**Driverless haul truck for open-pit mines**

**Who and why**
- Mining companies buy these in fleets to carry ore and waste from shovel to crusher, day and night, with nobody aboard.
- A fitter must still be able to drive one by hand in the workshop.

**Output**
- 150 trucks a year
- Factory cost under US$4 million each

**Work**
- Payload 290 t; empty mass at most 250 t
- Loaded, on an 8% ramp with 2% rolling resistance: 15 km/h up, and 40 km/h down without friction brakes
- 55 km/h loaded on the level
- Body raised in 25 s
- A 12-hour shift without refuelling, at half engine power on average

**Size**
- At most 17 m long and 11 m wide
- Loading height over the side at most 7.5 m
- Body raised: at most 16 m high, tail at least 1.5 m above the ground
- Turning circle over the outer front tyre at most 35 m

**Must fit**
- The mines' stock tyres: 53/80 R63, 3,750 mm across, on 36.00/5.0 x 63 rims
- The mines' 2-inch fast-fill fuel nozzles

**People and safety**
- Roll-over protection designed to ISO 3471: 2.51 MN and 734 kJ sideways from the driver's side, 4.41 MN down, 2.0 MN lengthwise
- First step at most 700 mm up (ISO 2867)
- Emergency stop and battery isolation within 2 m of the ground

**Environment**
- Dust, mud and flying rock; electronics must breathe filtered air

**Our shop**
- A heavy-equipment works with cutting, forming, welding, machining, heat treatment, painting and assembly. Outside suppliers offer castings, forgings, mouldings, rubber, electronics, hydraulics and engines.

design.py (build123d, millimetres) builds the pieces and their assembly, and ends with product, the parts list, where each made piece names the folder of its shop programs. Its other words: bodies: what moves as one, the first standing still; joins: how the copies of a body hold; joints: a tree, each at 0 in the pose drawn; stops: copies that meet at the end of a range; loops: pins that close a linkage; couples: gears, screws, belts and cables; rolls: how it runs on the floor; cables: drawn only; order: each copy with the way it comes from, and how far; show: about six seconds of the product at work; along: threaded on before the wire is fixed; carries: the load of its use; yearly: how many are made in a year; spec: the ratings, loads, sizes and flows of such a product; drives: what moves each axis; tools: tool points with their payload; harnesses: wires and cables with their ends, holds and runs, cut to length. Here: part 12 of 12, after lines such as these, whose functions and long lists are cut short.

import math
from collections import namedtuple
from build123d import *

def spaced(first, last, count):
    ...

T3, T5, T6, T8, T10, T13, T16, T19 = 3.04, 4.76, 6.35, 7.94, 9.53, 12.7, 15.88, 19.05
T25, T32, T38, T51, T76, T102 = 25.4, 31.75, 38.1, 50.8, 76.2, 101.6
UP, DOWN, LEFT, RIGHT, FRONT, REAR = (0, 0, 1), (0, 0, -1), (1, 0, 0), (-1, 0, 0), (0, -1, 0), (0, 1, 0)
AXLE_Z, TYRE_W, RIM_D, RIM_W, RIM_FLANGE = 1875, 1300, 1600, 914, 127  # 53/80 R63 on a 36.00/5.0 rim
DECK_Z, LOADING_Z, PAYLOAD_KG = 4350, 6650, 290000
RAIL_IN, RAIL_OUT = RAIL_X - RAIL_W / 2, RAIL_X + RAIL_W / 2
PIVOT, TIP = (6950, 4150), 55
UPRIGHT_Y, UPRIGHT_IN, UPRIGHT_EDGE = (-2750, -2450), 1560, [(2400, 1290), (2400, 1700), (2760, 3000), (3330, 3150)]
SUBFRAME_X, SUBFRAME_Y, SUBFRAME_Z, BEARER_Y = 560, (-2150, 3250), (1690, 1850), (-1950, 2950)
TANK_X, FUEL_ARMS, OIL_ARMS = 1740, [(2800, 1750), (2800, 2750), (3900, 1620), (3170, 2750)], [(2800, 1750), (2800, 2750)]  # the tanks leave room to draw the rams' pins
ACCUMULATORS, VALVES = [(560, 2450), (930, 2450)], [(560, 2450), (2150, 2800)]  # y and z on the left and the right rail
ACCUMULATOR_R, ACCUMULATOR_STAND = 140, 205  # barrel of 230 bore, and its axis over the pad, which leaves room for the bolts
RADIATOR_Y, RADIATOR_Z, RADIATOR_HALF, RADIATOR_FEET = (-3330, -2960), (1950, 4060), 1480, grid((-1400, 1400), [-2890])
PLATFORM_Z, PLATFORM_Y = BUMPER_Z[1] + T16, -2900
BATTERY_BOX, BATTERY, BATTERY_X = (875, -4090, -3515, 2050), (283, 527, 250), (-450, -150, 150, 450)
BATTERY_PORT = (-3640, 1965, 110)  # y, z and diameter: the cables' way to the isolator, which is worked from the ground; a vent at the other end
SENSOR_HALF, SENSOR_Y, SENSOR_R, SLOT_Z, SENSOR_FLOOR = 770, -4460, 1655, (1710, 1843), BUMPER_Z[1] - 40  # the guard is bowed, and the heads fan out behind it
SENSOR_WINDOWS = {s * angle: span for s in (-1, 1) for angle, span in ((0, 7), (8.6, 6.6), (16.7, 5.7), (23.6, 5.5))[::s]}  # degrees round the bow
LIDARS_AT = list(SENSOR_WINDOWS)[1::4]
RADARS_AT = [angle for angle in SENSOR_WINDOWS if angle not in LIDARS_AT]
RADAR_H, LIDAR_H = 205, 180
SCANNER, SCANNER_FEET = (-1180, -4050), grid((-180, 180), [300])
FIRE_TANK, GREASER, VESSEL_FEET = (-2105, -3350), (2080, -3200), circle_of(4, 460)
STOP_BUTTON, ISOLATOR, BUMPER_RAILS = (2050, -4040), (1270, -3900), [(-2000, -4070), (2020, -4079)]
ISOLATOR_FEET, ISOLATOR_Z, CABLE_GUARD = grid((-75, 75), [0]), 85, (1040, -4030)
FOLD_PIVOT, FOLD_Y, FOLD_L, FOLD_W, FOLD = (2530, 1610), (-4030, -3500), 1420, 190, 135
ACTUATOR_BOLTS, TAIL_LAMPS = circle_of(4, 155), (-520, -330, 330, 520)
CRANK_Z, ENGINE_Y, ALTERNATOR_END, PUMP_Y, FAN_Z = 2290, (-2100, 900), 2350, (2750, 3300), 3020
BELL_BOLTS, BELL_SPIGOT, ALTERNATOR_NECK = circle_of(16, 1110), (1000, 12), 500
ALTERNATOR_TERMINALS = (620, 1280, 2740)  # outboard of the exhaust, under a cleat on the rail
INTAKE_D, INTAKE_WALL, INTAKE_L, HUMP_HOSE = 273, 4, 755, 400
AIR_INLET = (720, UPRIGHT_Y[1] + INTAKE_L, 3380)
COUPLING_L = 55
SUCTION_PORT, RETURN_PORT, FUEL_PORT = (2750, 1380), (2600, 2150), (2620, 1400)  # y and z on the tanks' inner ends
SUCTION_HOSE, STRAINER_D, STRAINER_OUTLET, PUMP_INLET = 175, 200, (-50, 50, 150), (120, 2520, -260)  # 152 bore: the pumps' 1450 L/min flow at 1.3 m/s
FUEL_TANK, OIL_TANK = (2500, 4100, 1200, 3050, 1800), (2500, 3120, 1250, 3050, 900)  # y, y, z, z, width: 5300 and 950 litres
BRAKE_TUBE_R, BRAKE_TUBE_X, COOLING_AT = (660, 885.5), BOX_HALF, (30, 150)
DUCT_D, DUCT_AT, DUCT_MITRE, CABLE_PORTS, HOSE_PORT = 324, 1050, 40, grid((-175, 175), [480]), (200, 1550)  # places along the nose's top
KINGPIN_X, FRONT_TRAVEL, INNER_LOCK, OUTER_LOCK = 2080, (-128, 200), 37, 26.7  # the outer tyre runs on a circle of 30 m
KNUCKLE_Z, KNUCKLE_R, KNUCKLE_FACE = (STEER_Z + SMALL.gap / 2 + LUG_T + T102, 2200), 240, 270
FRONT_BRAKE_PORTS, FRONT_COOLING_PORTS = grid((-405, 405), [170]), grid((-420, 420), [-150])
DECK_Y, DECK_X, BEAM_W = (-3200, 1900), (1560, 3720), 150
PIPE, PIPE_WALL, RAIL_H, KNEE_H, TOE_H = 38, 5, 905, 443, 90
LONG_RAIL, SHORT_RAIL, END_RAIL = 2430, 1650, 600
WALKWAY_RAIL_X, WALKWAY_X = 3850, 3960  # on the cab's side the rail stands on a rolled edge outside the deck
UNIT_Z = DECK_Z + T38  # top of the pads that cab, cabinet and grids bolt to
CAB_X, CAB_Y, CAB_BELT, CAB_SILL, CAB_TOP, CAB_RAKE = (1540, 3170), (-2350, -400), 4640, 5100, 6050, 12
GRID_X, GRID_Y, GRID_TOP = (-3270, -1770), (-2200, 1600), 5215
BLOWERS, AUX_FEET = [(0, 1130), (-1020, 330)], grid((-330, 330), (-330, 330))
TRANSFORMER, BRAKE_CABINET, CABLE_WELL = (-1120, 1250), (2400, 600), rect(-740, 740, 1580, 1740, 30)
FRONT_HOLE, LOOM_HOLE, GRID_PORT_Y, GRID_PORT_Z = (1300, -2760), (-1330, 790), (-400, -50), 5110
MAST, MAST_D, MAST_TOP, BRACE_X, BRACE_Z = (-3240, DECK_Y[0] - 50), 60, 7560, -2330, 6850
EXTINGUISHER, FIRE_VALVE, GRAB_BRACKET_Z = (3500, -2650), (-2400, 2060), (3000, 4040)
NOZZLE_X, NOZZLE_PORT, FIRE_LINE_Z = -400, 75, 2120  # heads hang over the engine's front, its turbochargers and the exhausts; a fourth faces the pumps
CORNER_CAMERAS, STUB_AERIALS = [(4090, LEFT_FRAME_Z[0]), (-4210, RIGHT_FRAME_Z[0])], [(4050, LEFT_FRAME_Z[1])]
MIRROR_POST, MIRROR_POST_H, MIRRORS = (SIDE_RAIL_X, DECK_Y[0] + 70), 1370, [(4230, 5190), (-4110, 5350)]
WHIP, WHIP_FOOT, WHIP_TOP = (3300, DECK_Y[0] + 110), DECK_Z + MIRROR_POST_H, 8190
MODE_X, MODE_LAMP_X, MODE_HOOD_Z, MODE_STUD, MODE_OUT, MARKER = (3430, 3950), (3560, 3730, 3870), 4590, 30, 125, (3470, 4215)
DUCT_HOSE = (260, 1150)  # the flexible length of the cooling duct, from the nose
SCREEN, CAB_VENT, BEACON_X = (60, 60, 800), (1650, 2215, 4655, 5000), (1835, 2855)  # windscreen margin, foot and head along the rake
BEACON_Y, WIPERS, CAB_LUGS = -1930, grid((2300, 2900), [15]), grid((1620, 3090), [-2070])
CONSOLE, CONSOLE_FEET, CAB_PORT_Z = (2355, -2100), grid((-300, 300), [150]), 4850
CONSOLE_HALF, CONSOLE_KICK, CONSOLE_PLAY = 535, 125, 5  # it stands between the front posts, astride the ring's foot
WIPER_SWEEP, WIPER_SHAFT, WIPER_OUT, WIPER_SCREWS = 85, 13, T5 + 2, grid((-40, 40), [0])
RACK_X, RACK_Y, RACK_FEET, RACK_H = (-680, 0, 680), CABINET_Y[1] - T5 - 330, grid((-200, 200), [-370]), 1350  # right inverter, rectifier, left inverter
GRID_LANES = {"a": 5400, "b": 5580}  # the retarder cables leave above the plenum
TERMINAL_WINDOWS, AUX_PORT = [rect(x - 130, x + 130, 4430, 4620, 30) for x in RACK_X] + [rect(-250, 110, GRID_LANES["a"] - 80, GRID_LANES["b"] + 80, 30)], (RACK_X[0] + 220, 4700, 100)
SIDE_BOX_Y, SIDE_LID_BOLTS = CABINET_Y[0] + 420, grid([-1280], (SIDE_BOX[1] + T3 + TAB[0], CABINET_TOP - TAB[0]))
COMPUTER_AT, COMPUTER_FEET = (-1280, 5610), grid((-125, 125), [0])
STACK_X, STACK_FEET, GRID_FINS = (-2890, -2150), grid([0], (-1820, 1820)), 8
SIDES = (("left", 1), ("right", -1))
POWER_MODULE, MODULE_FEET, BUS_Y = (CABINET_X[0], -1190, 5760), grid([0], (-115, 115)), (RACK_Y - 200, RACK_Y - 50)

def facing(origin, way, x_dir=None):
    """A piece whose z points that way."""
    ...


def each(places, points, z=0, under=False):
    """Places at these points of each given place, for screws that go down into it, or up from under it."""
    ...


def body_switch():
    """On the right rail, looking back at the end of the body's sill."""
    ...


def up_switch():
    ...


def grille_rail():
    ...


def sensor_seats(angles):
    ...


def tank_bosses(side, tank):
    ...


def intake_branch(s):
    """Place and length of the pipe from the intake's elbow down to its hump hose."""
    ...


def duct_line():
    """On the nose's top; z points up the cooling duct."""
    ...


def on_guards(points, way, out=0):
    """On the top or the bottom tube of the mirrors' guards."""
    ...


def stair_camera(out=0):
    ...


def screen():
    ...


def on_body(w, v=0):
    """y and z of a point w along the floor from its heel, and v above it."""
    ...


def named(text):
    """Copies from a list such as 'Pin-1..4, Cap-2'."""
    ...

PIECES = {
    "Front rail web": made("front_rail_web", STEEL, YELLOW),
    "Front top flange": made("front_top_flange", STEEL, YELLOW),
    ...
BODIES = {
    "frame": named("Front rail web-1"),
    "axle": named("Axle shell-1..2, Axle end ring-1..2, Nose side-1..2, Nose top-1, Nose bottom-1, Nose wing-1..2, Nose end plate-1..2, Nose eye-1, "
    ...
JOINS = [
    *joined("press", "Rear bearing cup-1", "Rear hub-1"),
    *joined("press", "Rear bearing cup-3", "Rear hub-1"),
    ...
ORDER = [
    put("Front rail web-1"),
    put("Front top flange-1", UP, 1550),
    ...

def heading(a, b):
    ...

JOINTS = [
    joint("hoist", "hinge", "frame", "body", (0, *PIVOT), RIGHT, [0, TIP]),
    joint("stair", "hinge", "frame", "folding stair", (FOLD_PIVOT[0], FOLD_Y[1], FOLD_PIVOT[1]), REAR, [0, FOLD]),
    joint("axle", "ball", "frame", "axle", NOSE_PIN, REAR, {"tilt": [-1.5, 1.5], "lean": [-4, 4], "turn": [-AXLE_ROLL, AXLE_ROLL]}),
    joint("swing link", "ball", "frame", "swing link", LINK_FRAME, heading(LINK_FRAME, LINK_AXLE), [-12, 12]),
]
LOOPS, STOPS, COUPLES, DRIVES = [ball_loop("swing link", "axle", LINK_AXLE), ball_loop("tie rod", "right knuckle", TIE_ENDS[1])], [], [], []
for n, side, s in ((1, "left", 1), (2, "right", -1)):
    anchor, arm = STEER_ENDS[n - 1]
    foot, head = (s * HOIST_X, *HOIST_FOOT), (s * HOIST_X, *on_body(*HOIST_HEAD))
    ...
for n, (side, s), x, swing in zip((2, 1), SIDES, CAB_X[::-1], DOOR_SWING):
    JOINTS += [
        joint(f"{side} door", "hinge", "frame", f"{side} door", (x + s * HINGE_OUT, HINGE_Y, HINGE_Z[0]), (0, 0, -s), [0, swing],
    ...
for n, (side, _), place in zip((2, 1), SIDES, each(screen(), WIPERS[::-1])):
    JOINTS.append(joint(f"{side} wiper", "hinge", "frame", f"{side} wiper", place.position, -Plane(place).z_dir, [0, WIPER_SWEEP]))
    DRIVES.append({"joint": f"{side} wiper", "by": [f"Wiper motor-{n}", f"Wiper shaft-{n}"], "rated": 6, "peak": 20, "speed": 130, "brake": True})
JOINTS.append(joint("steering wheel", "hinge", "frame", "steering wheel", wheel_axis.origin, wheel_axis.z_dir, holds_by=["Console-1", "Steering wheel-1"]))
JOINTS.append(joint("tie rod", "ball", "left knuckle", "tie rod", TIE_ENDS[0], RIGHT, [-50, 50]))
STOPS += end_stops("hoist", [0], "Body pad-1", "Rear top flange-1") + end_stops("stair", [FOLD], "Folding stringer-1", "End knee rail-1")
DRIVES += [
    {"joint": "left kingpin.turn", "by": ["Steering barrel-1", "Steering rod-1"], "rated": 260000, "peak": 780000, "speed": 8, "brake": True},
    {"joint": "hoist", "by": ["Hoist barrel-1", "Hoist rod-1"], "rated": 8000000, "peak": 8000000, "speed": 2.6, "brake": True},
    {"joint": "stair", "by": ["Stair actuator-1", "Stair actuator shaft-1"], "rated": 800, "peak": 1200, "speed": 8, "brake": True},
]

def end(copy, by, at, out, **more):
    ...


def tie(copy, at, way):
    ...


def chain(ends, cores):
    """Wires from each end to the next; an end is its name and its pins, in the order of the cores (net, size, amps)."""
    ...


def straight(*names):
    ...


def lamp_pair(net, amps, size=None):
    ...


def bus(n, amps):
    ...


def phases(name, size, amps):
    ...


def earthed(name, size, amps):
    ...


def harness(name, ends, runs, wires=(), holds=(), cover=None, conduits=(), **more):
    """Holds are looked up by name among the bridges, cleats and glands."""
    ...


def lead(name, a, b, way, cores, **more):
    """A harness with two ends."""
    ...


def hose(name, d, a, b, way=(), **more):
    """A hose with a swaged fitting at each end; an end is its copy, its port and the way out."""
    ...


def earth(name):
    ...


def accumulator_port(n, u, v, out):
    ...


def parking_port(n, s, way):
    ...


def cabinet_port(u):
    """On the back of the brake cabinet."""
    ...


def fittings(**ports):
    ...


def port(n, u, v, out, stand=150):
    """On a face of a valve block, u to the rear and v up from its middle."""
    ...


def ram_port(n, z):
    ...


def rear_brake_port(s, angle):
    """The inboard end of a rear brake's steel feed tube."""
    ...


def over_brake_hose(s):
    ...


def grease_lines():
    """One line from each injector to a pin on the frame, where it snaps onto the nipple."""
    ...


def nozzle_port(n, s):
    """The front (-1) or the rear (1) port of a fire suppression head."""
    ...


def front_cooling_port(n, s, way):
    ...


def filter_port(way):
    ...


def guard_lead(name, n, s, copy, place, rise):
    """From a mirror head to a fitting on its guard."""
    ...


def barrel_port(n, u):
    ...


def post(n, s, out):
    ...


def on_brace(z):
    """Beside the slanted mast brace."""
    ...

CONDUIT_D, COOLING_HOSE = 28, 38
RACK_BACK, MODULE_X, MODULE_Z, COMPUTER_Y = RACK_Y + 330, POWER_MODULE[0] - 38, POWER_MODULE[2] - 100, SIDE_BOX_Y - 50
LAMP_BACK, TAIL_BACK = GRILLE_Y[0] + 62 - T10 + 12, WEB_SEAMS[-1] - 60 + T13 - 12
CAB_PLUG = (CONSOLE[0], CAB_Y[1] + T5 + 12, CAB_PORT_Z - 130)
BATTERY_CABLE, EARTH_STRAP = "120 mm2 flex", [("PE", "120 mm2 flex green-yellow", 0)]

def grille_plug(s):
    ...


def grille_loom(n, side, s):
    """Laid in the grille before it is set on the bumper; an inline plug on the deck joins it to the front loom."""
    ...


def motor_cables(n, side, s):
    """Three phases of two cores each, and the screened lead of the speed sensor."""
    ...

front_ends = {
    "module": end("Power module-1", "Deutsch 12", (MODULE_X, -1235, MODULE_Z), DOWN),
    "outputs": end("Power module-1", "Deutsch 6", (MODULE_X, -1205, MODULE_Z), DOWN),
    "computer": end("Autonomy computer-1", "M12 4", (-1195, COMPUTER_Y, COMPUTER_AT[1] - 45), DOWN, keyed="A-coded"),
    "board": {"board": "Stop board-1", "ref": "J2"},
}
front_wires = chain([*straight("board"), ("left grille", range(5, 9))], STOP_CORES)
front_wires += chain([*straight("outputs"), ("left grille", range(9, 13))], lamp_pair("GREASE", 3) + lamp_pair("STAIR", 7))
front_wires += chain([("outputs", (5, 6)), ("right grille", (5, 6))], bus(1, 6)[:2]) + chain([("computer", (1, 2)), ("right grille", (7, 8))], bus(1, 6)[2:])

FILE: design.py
for n, (side, s) in enumerate(SIDES):
    front_ends[f"{side} grille"] = end("Centre deck plate-1", "Deutsch 12", grille_plug(s), (-s, 0, 0), mates=f"{side.title()} grille loom.plug")
    front_ends[f"{side} marker"] = end(f"Marker lamp-{n + 1}", "lead", (s * MARKER[0], DECK_Y[0] - 20, MARKER[1] - 38), DOWN)
    for k, x in enumerate(MODE_LAMP_X, 1):
        front_ends[f"{side} mode {k}"] = end(f"Mode lamp-{3 * n + k}", "M12 4", (s * x, DECK_Y[0] - MODE_OUT, DECK_Z - 35 + T13 - MODE_STUD), DOWN)
    front_wires += chain([("module", range(6 * n + 1, 13)), *straight(f"{side} grille")], lamp_pair("HEAD", 6) + lamp_pair(f"TURN {side.upper()}", 0.5))
    front_wires += chain([("module", (6 * n + 5, 6 * n + 6)), *straight(*(f"{side} mode {k}" for k in (3, 2, 1)), f"{side} marker")], lamp_pair("MODE", 1.2, 0.34))

rear_ends = {
    "module": end("Power module-1", "Deutsch 4", (MODULE_X, -1138, MODULE_Z), DOWN),
    "computer": end("Autonomy computer-1", "M12 5", (-1230, COMPUTER_Y, COMPUTER_AT[1] - 45), DOWN, keyed="B-coded"),
    "board": {"board": "Stop board-1", "ref": "J4"},
    "right inverter": end("Inverter-1", "Deutsch 6", (RACK_X[0] - 95, RACK_BACK, 4470), REAR),
    "left inverter": end("Inverter-2", "Deutsch 6", (RACK_X[2] - 95, RACK_BACK, 4470), REAR),
    "brakes": end("Brake cabinet-1", "Deutsch 6", (BRAKE_CABINET[0], BRAKE_CABINET[1] - 280, 4500), FRONT),
    "console": end("Cab back-1", "Deutsch 4", CAB_PLUG, DOWN, mates="Cab lead.b"),
    "feed": end("Power module-1", "SB50", (MODULE_X, -1170, MODULE_Z), DOWN),
    "charger": end("Engine-1", "SB50", (-450, ENGINE_Y[1] - 260, CRANK_Z + 670), REAR),
    "engine": end("Engine-1", "Deutsch 4", (-540, ENGINE_Y[1] - 260, CRANK_Z + 620), REAR),
    "steering valve": end("Valve block-1", "Deutsch 4", (-RAIL_OUT - T38 - 130, VALVES[0][0] + 60, VALVES[0][1] + 300), UP),
    "hoist valve": end("Valve block-2", "Deutsch 4", (-RAIL_OUT - T38 - 130, VALVES[1][0] - 60, VALVES[1][1] + 300), UP),
    **{f"{side} cylinder": end(f"Steering barrel-{n}", "Deutsch 4", barrel_port(n, 260), UP) for n, (side, _) in enumerate(SIDES, 1)},
    **{f"tail {k}": end(f"Tail lamp-{k}", "Superseal 2", (x, TAIL_BACK - 1, 3260), FRONT) for k, x in enumerate(TAIL_LAMPS, 1)},
    "body switch": end("Body switch-1", "Deutsch 4", body_switch().position, tuple(-Plane(body_switch()).z_dir)),
    "up switch": end("Body switch-2", "Deutsch 4", up_switch().position, tuple(-Plane(up_switch()).z_dir)),
    "lidar": end("Rear lidar-1", "Deutsch 4", (0, TAIL_BACK - 1, 3260), FRONT),
}
nodes = straight("console", "brakes", "left inverter", "right inverter"), straight("engine", "steering valve", "right cylinder", "left cylinder", "hoist valve", "body switch", "up switch", "lidar")
rear_wires = chain(nodes[0], bus(2, 7)) + chain(nodes[1], bus(2, 6)) + chain([nodes[0][-1], *straight("module"), nodes[1][0]], bus(2, 6)[:2])
rear_wires += chain([("right inverter", (3, 4)), ("computer", (4, 5)), ("engine", (3, 4))], bus(2, 6)[2:])
rear_wires += chain([("module", (3, 4)), *straight(*(f"tail {k}" for k in (1, 2, 3, 4)))], lamp_pair("TAIL", 2))
rear_wires += chain(straight("charger", "feed"), [("24V", "16 mm2 red", 36), ("0V", "16 mm2 black", 36)])
for k, unit in enumerate(("right inverter", "left inverter", "brakes")):
    rear_wires += chain([("board", (2 * k + 1, 2 * k + 2)), (unit, (5, 6))], [("ENABLE", "0.34 mm2 orange", 0.3), ("GND", "0.34 mm2 black", 0.3)])

aerial_ends = {
    "satellite": end("Satellite aerial-1", "SMA", (MAST[0] + 30, MAST[1], MAST_TOP + T19 + 7), LEFT),
    "whip": end("Whip aerial-1", "SMA", (WHIP[0], WHIP[1] + 22, WHIP_FOOT + 70), REAR),
    "stair camera": end("Corner camera-3", "SMA", stair_camera(T19 + 15).position + Vector(REAR) * 16, REAR),
    **{f"{side} camera": end(f"Mirror-{n}", "SMA", (x - s * 150, MIRROR_POST[1] + 85, z - 60), (-s, 0, 0)) for n, ((side, s), (x, z)) in enumerate(zip(SIDES, MIRRORS), 1)},
}
coaxes = [{"kind": "coax", "d": 5, "from": f"{name} in", "to": name} for name in aerial_ends]
aerial_ends |= {c["from"]: end("Autonomy computer-1", "SMA", (x, COMPUTER_Y, COMPUTER_AT[1] - 45), DOWN, keyed="by colour") for c, x in zip(coaxes, spaced(-1373, -1265, 5))}

sensor_ends = {f"sensor {list(SENSOR_WINDOWS).index(angle) + 1}": end(f"{piece}-{n}", "Deutsch 4", (sensor_seats([angle])[0] * Pos(0, 20, top)).position, UP)
               for piece, angles, top in (("Sensor", RADARS_AT, RADAR_H), ("Lidar head", LIDARS_AT, LIDAR_H)) for n, angle in enumerate(angles, 1)}
strainer_outlet = (facing((TANK_X, *SUCTION_PORT), RIGHT) * Pos(STRAINER_OUTLET)).position
OVER_THE_EDGE = {"left": [[WALKWAY_X - 10, -2850, DECK_Z - 10], [WALKWAY_X, -2860, DECK_Z - 140]], "right": [[-DECK_X[1] - 25, -2900, DECK_Z + 10]]}

HARNESSES = [
    *[grille_loom(n, side, s) for n, (side, s) in enumerate(SIDES, 1)],
    harness("Front loom", front_ends, [
        ["module", "front gland", "front 1", "front 2", "front 3", "front 4", "front 5"], ["outputs", "front gland"], ["computer", "front gland"], ["board", [-1300, -1020, 5560], "front gland"],
        ["front 5", "cross 1", "cross 2", "cross 3"],
        *[run for (side, s), start in zip(SIDES, ("cross 3", "front 5")) for run in (
            [f"cross {2 + s}", f"{side} grille"],
            [start, f"{side} beam 1", f"{side} beam 2", *OVER_THE_EDGE[side], f"{side} beam 3", f"{side} mode 3", f"{side} mode 2", f"{side} mode 1", f"{side} marker"])],
    ], front_wires, cover="braid", after="Brake cabinet-1"),
    harness("Rear loom", rear_ends, [
        ["module", "rear gland", "rear 1", "rear 2", "rear 3", "rear 4", "rear 5", [*LOOM_HOLE, DECK_Z], "rear 6", "rail 1", "rail 2"],
        ["computer", "rear gland"], ["feed", "rear gland"], ["rear 6", [-850, 760, 3400], "charger"], ["board", [-1250, -1030, 5550], "rear gland"],
        ["rear 3", "deck 1", "deck 2", "deck 3", "deck 4", "brakes"], ["deck 1", "right inverter"], ["deck 2", "left inverter"],
        ["deck 4", "console"],
        ["rear 6", [-900, 800, 3300], "engine"], ["rear 6", "steering valve"], ["rail 2", "hoist valve"], ["rail 3", [-710, 2200, 3300], [-770, 2200, 3440], "body switch"],
        ["rail 1", "steer 1", [-1000, 1450, 1620], "steer 2", "steer 3", "left cylinder"], ["steer 2", "right cylinder"],
        ["rail 2", [-1070, 1900, 3400], [-730, 2050, 3420], "rail 3", "rail 4", "rail 5", "rail 6", "rail 7", [-690, 6750, 3110], [-660, 7250, 3100], "rail 8"],
        ["rail 8", "tail 1", "tail 2", "tail 3", "tail 4"], ["rail 8", "lidar"], ["rail 8", [-700, 7520, 3600], "up switch"],
    ], rear_wires, cover="braid", after="Brake cabinet-1"),
    harness("Aerial loom", aerial_ends, [
        ["satellite in", "aerial gland"], ["whip in", "aerial gland"], ["left camera in", "aerial gland"], ["right camera in", "aerial gland"],
        ["aerial gland", "aerial 1", "aerial 2", "aerial 3", "aerial 4", "aerial 5", "mast 1"], ["mast top", "satellite"], ["right mirror", "right camera"],
        ["aerial 5", "whip 1", "whip 2", "whip 3", "whip 4", "whip 5", "whip foot", "whip top", "whip"], ["whip 5", "left mirror", "left camera"],
        ["stair camera in", "aerial gland"], ["whip 1", "rail post", "stair camera"],
    ], holds={
        **{f"brace {k}": on_brace(z) for k, z in enumerate(range(4750, 6700, 450), 1)},
        "rail post": tie("Long handrail-6", (grille_rail()[0] * Pos(-LONG_RAIL / 2, PIPE / 2 + 3, 280)).position, UP),
    }, cover="sleeve", conduits=[
        ["mast 1", [-2200, -3200, 4500], "brace 1", "brace 2", "brace 3", "brace 4", "brace 5", [MAST[0] + 125, MAST[1], BRACE_Z], "mast top"],
        ["mast 1", "mast 2", [-3280, -3130, 4480], "mast foot", "mast middle", [-3450, -3240, 5170], "right mirror"],
    ], cables=coaxes, after="Brake cabinet-1"),
    harness("Sensor bar", {"scanner": end("Scanner-1", "Deutsch 4", (SCANNER[0] + 295, -4140, 1800), LEFT), **sensor_ends},
            [["scanner", [-SENSOR_HALF, -4140, 1800], *sorted(sensor_ends)]], chain(straight("scanner", *sorted(sensor_ends)), bus(1, 4.4)), cover="twisted", after="Scanner-1"),
    harness("Beacon loom", {"console": end("Console-1", "Deutsch 4", (CONSOLE[0] - CONSOLE_HALF + 40, CONSOLE[1] + 60, 4800), REAR),
                            **{colour: end(f"{colour} beacon-1", "Superseal 2", (x, BEACON_Y, CAB_TOP), DOWN) for colour, x in zip(("Red", "Amber"), BEACON_X)}},
            [["console", "cab 1", "cab 2", "Red"], ["cab 2", [1950, -1950, 5790], "Amber"]],
            chain(straight("console", "Red"), lamp_pair("RETARD", 0.2)) + chain([("console", (3, 4)), *straight("Amber")], lamp_pair("BRAKE", 0.2)), cover="braid", after="Cab roof-1"),

    harness("Wiper loom", {"console": end("Console-1", "Deutsch 2", (CONSOLE[0] + CONSOLE_HALF, CONSOLE[1] - 100, 4750), LEFT),
                           **{f"motor {n}": end(f"Wiper motor-{n}", "Superseal 2", (place * Pos(100, -54, -48)).position, tuple(-Plane(place).y_dir)) for n, place in enumerate(each(screen(), WIPERS), 1)}},
            [["console", [3020, -2260, 4830], "motor 2", [2700, -2290, 4950], "motor 1"]], chain(straight("console", "motor 2", "motor 1"), lamp_pair("WIPERS", 3.5)), cover="braid", after="Wiper motor-2"),
    harness("Controller links", {"module": end("Power module-1", "Deutsch 6", (MODULE_X - 22, POWER_MODULE[1], POWER_MODULE[2] + 50), RIGHT),
                                 "computer": end("Autonomy computer-1", "Deutsch 8", (COMPUTER_AT[0] - 60, SIDE_BOX_Y - 80, COMPUTER_AT[1]), FRONT),
                                 "supply": {"board": "Stop board-1", "ref": "J1"}, "beat": {"board": "Stop board-1", "ref": "J3"}},
            [["supply", "module", "computer", "beat"]],
            chain(straight("module", "computer"), bus(3, 3)) + chain([("module", (5, 6)), *straight("supply")], [("+24V", "0.34 mm2 red", 0.5), ("GND", "0.34 mm2 black", 0.5)])
            + chain([("computer", (5, 6, 7)), *straight("beat")], [(net, "0.34 mm2 white", 0.01) for net in ("BEAT", "GND", "HEALTHY")]), cover="twisted", after="Power module-1"),
    lead("Cab lead", end("Console-1", "Deutsch 4", (CONSOLE[0], CONSOLE[1] + CONSOLE_KICK, 4500), REAR), end("Cab back-1", "Deutsch 4", CAB_PLUG, UP, mates="Rear loom.console"),
         ["cab 3", "cab 4", [CONSOLE[0], -660, 4700], [CONSOLE[0], CAB_Y[1], CAB_PORT_Z]], bus(2, 7), cover="braid", after="Cab back-1"),
    lead("Right series link", post(1, 1, LEFT), post(2, -1, RIGHT), [], [("12V A", f"{BATTERY_CABLE} black", 140)], after="Battery-4"),
    lead("Left series link", post(3, 1, LEFT), post(4, -1, RIGHT), [], [("12V B", f"{BATTERY_CABLE} black", 140)], after="Battery-4"),
    *[lead(f"{side.title()} {net} battery cable", post(n, p, UP), end("Isolator-1", "screw", (ISOLATOR[0] - 42, ISOLATOR[1] + y, PLATFORM_Z + ISOLATOR_Z + x), RIGHT),
           [[BATTERY_X[n - 1] + p * 80 + 150, BATTERY_PORT[0] - 40 + y, BATTERY_PORT[1] + 20 + x], [BATTERY_BOX[0], BATTERY_PORT[0] + y, BATTERY_PORT[1] + x]],
           [(net, f"{BATTERY_CABLE} {colour}", 140)], after="Isolator-1")
      for side, first, x in (("left", 3, -20), ("right", 1, 20))
      for net, colour, n, p, y in (("0V", "black", first, -1, -20), ("24V", "red", first + 1, 1, 20))],
    lead("Starter cables", end("Isolator-1", "screw", (ISOLATOR[0], ISOLATOR[1] + 42, PLATFORM_Z + 60), REAR, pitch=30), end("Engine-1", "screw", (-300, ENGINE_Y[0] + 100, 1930), FRONT, pitch=40),
         ["isolator", [480, -2900, 1850], "starter"], [("24V", "240 mm2 flex red", 275), ("0V", "240 mm2 flex black", 275)], after="Isolator-1"),
    *[motor_cables(n, side, s) for n, (side, s) in enumerate(SIDES, 1)],
    lead("Alternator cables", end("Rectifier-1", "screw", (0, RACK_BACK, 4550), REAR, pitch=42), end("Alternator-1", "screw", ALTERNATOR_TERMINALS, UP, pitch=42, row=list(REAR)),
         ["alternator deck 1", "alternator deck 2", [520, 1180, 4230], "alternator drop"], sorted(2 * phases("ALTERNATOR", 630, 410)), cover="ties", after="@cabinet"),
    *[lead(f"Grid cables {lane}", end("Rectifier-1", "screw", (0, RACK_BACK, z), REAR, pitch=42), end(f"Grid stack-{n}", "screw", (STACK_X[n - 1] + 100, y, GRID_PORT_Z), LEFT, pitch=42),
           [f"grid 1{lane}", f"grid 2{lane}", [GRID_X[1], y, GRID_PORT_Z]], [(f"GRID {n} {pole}", "630 mm2 flex orange", 410) for pole in ("PLUS", "PLUS", "MINUS", "MINUS")], cover="ties")
      for (lane, z), n, y in zip(GRID_LANES.items(), (2, 1), GRID_PORT_Y)],
    lead("Transformer feed", end("Inverter-1", "screw", (AUX_PORT[0], RACK_BACK, AUX_PORT[1]), REAR, pitch=20), end("Transformer-1", "screw", (TRANSFORMER[0] + 280, TRANSFORMER[1] - 200, UNIT_Z + 850), LEFT, pitch=20),
         [[-520, 400, 4950]], earthed("AUXILIARY", 25, 48), cover="braid"),
    lead("Motor blower cable", end("Transformer-1", "screw", (TRANSFORMER[0] + 150, TRANSFORMER[1], UNIT_Z + 900), UP, pitch=20), end("Blower-1", "screw", (BLOWERS[0][0] - 210, BLOWERS[0][1], UNIT_Z + 1100), RIGHT, pitch=20),
         [], earthed("BLOWER 1", 25, 55), cover="braid"),
    lead("Cabinet blower cable", end("Transformer-1", "screw", (TRANSFORMER[0], TRANSFORMER[1] - 200, UNIT_Z + 900), UP, pitch=20), end("Blower-2", "screw", (BLOWERS[1][0], BLOWERS[1][1] + 210, UNIT_Z + 1100), REAR, pitch=20),
         [], earthed("BLOWER 2", 25, 55), cover="braid"),
    *[lead(f"{name} earth strap", earth(a), b, [], EARTH_STRAP) for name, a, b in (
        ("Cabinet", "cabinet", earth("deck left")), ("Deck", "collar", earth("deck below")), ("Axle", "nose lug", earth("nose")),
        ("Alternator", "rail", end("Alternator-1", "screw", (0, ENGINE_Y[1] + 200, CRANK_Z + ALTERNATOR_NECK), UP)))],
    lead("Grid earth strap", earth("grids"), earth("deck right"), [], EARTH_STRAP, after="@grid box"),
    hose("Suction hose", SUCTION_HOSE, ("Suction strainer-1", strainer_outlet, heading((TANK_X, *SUCTION_PORT), strainer_outlet)),
         ("Pump set-1", Vector(PUMP_INLET) + Vector(0, 0, CRANK_Z), DOWN), [[900, 2550, 1180]]),
    hose("Fuel hose", 38, ("Fuel cock-1", (15 - TANK_X, *FUEL_PORT), LEFT), ("Engine-1", (-250, ENGINE_Y[1] - 400, SUBFRAME_Z[1]), DOWN), [[-1000, 2350, 1250], [-400, 2050, 1500], [-380, 1700, 1635], [-300, 900, 1600]]),
    hose("Hoist supply hose", 60, ("Pump set-1", (-200, 2900, CRANK_Z), RIGHT), port(2, 60, -90, DOWN), [[-450, 2650, 2200], [-380, 2480, 1750], [-560, 2350, 1450], "hoist supply", [-1220, 2270, 1600]]),
    hose("Steering supply hose", 38, ("Pump set-1", (-140, 3190, CRANK_Z), RIGHT), port(1, 160, -45, REAR), [[-650, 2700, 2500], [-690, 2300, 2000], [-680, 2000, 1680], "steering supply", [-1180, 1830, 1680], [-1240, 1300, 2350]]),
    hose("Steering return hose", 38, port(1, 160, 45, REAR, 90), port(2, -160, 0, FRONT, 90)),
    hose("Return hose", 60, port(2, -125, -90, DOWN, 70), ("Return filter-1", (TANK_X - 70, RETURN_PORT[0] - 80, RETURN_PORT[1]), FRONT),
         [[-1215, 1960, 1680], "right return", "left return", [1300, 1990, 1580], [1560, 2230, 1950]]),
    *[hose(f"Right ram {way} hose", d, port(2, 160, v, REAR), ram_port(2, z), [[-1270, 2560, low], [-1300, 2900, low - 50]], after="Hoist barrel-2") for way, d, v, z, low in (("raise", 50, -40, 330, 2350), ("lower", 38, 45, 1600, 3030))],
    *[hose(f"Left ram {way} hose", d, port(2, u, -90, DOWN), ram_port(1, z), [[-1210, y, 1650], f"right {way}", f"left {way}", [1210, y, 1650], *onward], after="Hoist barrel-2")
      for way, d, u, y, z, onward in (("raise", 50, -10, 2170, 330, [[1320, 2550, 2150]]), ("lower", 38, -70, 2050, 1600, ["lower riser", [1250, 2500, 3200]]))],
    *[hose(f"{side.title()} steering hose {k}", 25, port(1, 20 * k + 40 * (k - 1) + 30 * n - 100, -90, DOWN), (f"Steering barrel-{n}", barrel_port(n, u), UP), [[-1200, 560, 1750], [-900, 800 + 40 * k, 1600], [s * (u - 50), 1150, 1590]], after="Small pin-6")
      for n, (side, s) in enumerate(SIDES, 1) for k, u in ((1, 380), (2, 460))],
    hose("Accumulator hose", 38, ("Pump set-1", (140, 3190, CRANK_Z), LEFT), accumulator_port(2, ACCUMULATOR_R, -400, REAR),
         [[660, 2800, 2550], [700, 2300, 2050], [680, 2000, 1680], "accumulator", [1160, 1830, 1660], [1230, 1500, 1950]]),
    hose("Accumulator link hose", 25, accumulator_port(2, 0, -560, DOWN), accumulator_port(1, -40, -560, DOWN)),
    hose("Brake return hose", 25, cabinet_port(-250), ("Tank coupling-3", (tank_bosses(1, OIL_TANK)[0] * Pos(0, 0, T38 + COUPLING_L)).position, RIGHT),
         [[1750, 1960, DECK_Z + 30], [1480, 2300, 3500], [1410, 2700, 3050]], after="Tank coupling-3"),
    hose("Brake supply hose", 25, accumulator_port(1, 45, -560, DOWN), ("Brake cabinet-1", (BRAKE_CABINET[0] - 550, 820, 4560), RIGHT),
         [[1395, 745, 1860], [1365, 745, 3600], [-LOOM_HOLE[0] - 30, LOOM_HOLE[1], DECK_Z]], after="Brake cabinet-1"),
    hose("Top coolant hose", 100, ("Radiator-1", (-1150, RADIATOR_Y[1], 3700), REAR), ("Engine-1", (-700, ENGINE_Y[0] + 200, CRANK_Z + 1150), RIGHT), after="Radiator-1"),
    hose("Bottom coolant hose", 100, ("Radiator-1", (580, RADIATOR_Y[1], RADIATOR_Z[0] + 80), REAR), ("Engine-1", (350, ENGINE_Y[0] + 100, CRANK_Z - 260), FRONT), after="Radiator-1"),
    *[hose(f"{side.title()} front brake hose", 25, ("Brake cabinet-1", (BRAKE_CABINET[0] - 550, 650 + 50 * n, 4500), RIGHT), (f"Front brake housing-{n}", (s * (KINGPIN_X + KNUCKLE_FACE - 20), FRONT_BRAKE_PORTS[1][0], AXLE_Z + FRONT_BRAKE_PORTS[1][1]), (-s, 0, 0)),
           [[-LOOM_HOLE[0], LOOM_HOLE[1] - 45 + 30 * n, DECK_Z], *(["brake cross 1", "brake cross 2"] if s < 0 else []), f"{side} brake 1", [s * 1640, 520, 2750], [s * 1750, 480, 2050]], after="Brake cabinet-1") for n, (side, s) in enumerate(SIDES, 1)],
    harness("Rear brake hoses", fittings(a=cabinet_port(-400), b=rear_brake_port(1, 135), c=cabinet_port(-480), d=parking_port(1, 1, -1)), [
        ["a", [1500, 1950, DECK_Z + 30], [700, 2150, 3600], "brake 1", "brake 2", "brake 3", "brake 4", "axle brake 1", "b"],
        ["c", [1400, 1950, DECK_Z + 30], [660, 2100, 3600], "brake 1"],
        ["brake 3", [560, 4600, 2800], [300, 4950, 2260], "parking brake", "hose gland", [60, 5640, 2060], "d"],
    ], cables=[{"kind": "black rubber hose", "d": d, "from": a, "to": b} for d, a, b in ((25, "a", "b"), (16, "c", "d"))], after="Brake cabinet-1"),
    hose("Right rear cooling feed hose", COOLING_HOSE, ("Pump set-1", (0, 2900, CRANK_Z + 200), UP), rear_brake_port(-1, COOLING_AT[1]),
         [[-400, 3050, 2700], "right cooling 1", "right cooling 2", [-430, 5350, 2480], "axle cooling 1"], after="Brake cabinet-1"),
    hose("Left rear cooling feed hose", COOLING_HOSE, ("Pump set-1", (200, 3000, CRANK_Z), LEFT), rear_brake_port(1, COOLING_AT[0]),
         ["left cooling 3", "left cooling 4", [520, 5450, 2700], "axle cooling 3", over_brake_hose(1)], after="Brake cabinet-1"),
    hose("Right rear cooling return hose", COOLING_HOSE, rear_brake_port(-1, COOLING_AT[0]), port(2, 110, -30, RIGHT, 220),
         [over_brake_hose(-1), "axle cooling 2", [-640, 5450, 2650], "right cooling 4", "right cooling 3", [-700, 2900, 2300], [-690, 2560, 1650], "right cooling return", [-1400, 2420, 1700], [-1560, 2300, 2500]], after="Brake cabinet-1"),
    grease_lines(),
    hose("Left rear cooling return hose", COOLING_HOSE, rear_brake_port(1, COOLING_AT[1]), filter_port(DOWN),
         ["axle cooling 4", [430, 5350, 2480], "left cooling 2", "left cooling 1", [705, 2800, 2250], [690, 2420, 1700], "cooling return", [1400, 2430, 1560]], after="Tank coupling-3"),
    hose("Front cooling feed hose", COOLING_HOSE, port(1, 110, -30, RIGHT, 220), front_cooling_port(2, -1, 1), [[-1560, 650, 2000]], after="Brake cabinet-1"),
    hose("Front cooling cross hose", COOLING_HOSE, front_cooling_port(2, -1, -1), front_cooling_port(1, 1, -1), [f"keel {k}" for k in (1, 2, 3, 4)], after="Brake cabinet-1"),
    hose("Front cooling return hose", COOLING_HOSE, front_cooling_port(1, 1, 1), filter_port(UP),
         [[1600, 420, 1800], "collar cooling", [1130, 380, 2950], [RAIL_OUT + 40, 750, 3020], "front cooling 1", "front cooling 2", [1450, 2350, 2850]], after="Tank coupling-3"),
    hose("Fire suppression hose", 25, ("Fire suppression tank-1", (FIRE_TANK[0] - 190, FIRE_TANK[1], PLATFORM_Z + 1245), RIGHT),
         ("Fire valve-1", (FIRE_VALVE[0], UPRIGHT_Y[0] - 60, FIRE_VALVE[1] + 110), UP), after="Fire suppression tank-1"),
    *[guard_lead(f"{side.title()} corner camera lead", n, s, f"Corner camera-{n}", on_guards(CORNER_CAMERAS, DOWN, T19)[n - 1], -200) for n, (side, s) in enumerate(SIDES, 1)],
    guard_lead("Stub aerial lead", 1, 1, "Stub aerial-1", on_guards(STUB_AERIALS, UP, T19)[0], 200),
    hose("Fire line", 25, ("Fire valve-1", (FIRE_VALVE[0] + 70, UPRIGHT_Y[0] - 85, FIRE_LINE_Z), LEFT), nozzle_port(1, -1),
         ["fire 1", [-1500, -2720, 2170], [-1500, -2480, 2450], "fire 2", "fire 3", [-1350, -2450, 4000], [-600, -2480, 4050]], after="Fire valve-1"),
    *[hose(f"Fire link {n}", 25, nozzle_port(n, 1), nozzle_port(n + 1, -1), way, after="Brake cabinet-1") for n, way in enumerate(([], ["fire 4"], [[-620, 1300, 3800], "fire 5", "fire 6"]), 1)],
    hose("Parking brake cross hose", 16, parking_port(1, 1, 1), parking_port(2, -1, 1), after="Brake cabinet-1"),
    hose("Rear brake cross hose", 25, rear_brake_port(1, 45), rear_brake_port(-1, 45),
         ["axle brake 2", "axle brake 3"], after="Brake cabinet-1"),
]

product = {
    "name": "Autonomous diesel-electric mining haul truck, 290 t",
    "yearly": 150,
    "pieces": PIECES,
    "bodies": BODIES,
    "joins": JOINS,
    "joints": JOINTS,
    "loops": LOOPS,
    "stops": STOPS,
    "couples": COUPLES,
    "drives": DRIVES,
    "rolls": {"along": list(FRONT), "driven_by": "left rear wheel",
              "wheels": [["left front wheel", "Tyre-1"], ["right front wheel", "Tyre-2"], ["left rear wheel", "Tyre-3", "Tyre-5"], ["right rear wheel", "Tyre-4", "Tyre-6"]]},
    "tools": [{"on": "Floor plate-2", "at": [0, *on_body(3000, 1500)], "payload_kg": PAYLOAD_KG}],
    "cables": [{"d": DUCT_D, "finish": "black rubber", "through": [[body, list((duct_line() * Pos(0, 0, u)).position), list(Plane(duct_line()).z_dir)] for body, u in zip(("axle", "frame"), DUCT_HOSE)]},
               *[{"d": INTAKE_D, "finish": "black rubber", "through": [["frame", list((place * Pos(0, 0, length)).position), list(Plane(place).z_dir)], ["frame", [s * AIR_INLET[0], *AIR_INLET[1:]], [-s, 0, 0]]]}
                 for s in (1, -1) for place, length in [intake_branch(s)]]],
    "harnesses": HARNESSES,
    "order": ORDER,
    "show": [{"move": {"left rear wheel": 120, "left kingpin.turn": 30}, "seconds": 1.2},
             {"move": {"left rear wheel": 0, "left kingpin.turn": 0}, "seconds": 1.2},
             {"move": {"hoist": TIP, "left ejector": TIP, "right ejector": TIP}, "seconds": 1.8},
             {"move": {"hoist": 0, "left ejector": 0, "right ejector": 0}, "seconds": 1.2},
             {"move": {"stair": FOLD, "left wiper": WIPER_SWEEP, "right wiper": WIPER_SWEEP}, "seconds": 0.8}],
    "carries": [{"on": named("Floor plate-1..12"), "newtons": PAYLOAD_KG * 9.81}],
    "spec": {"size": [15230, 9600, None], "grams": 224816000,
             # The roll-over frame yields under these loads, as it is meant to, and keeps the seats' room free.
             "roll_over": {"designed_to": "ISO 3471", "tested": False, "machine_kg": 224816, "lateral_from": "the driver's side",
                           "lateral_newtons": 2510000, "lateral_joules": 734000, "vertical_newtons": 4410000, "longitudinal_newtons": 2000000}},
}
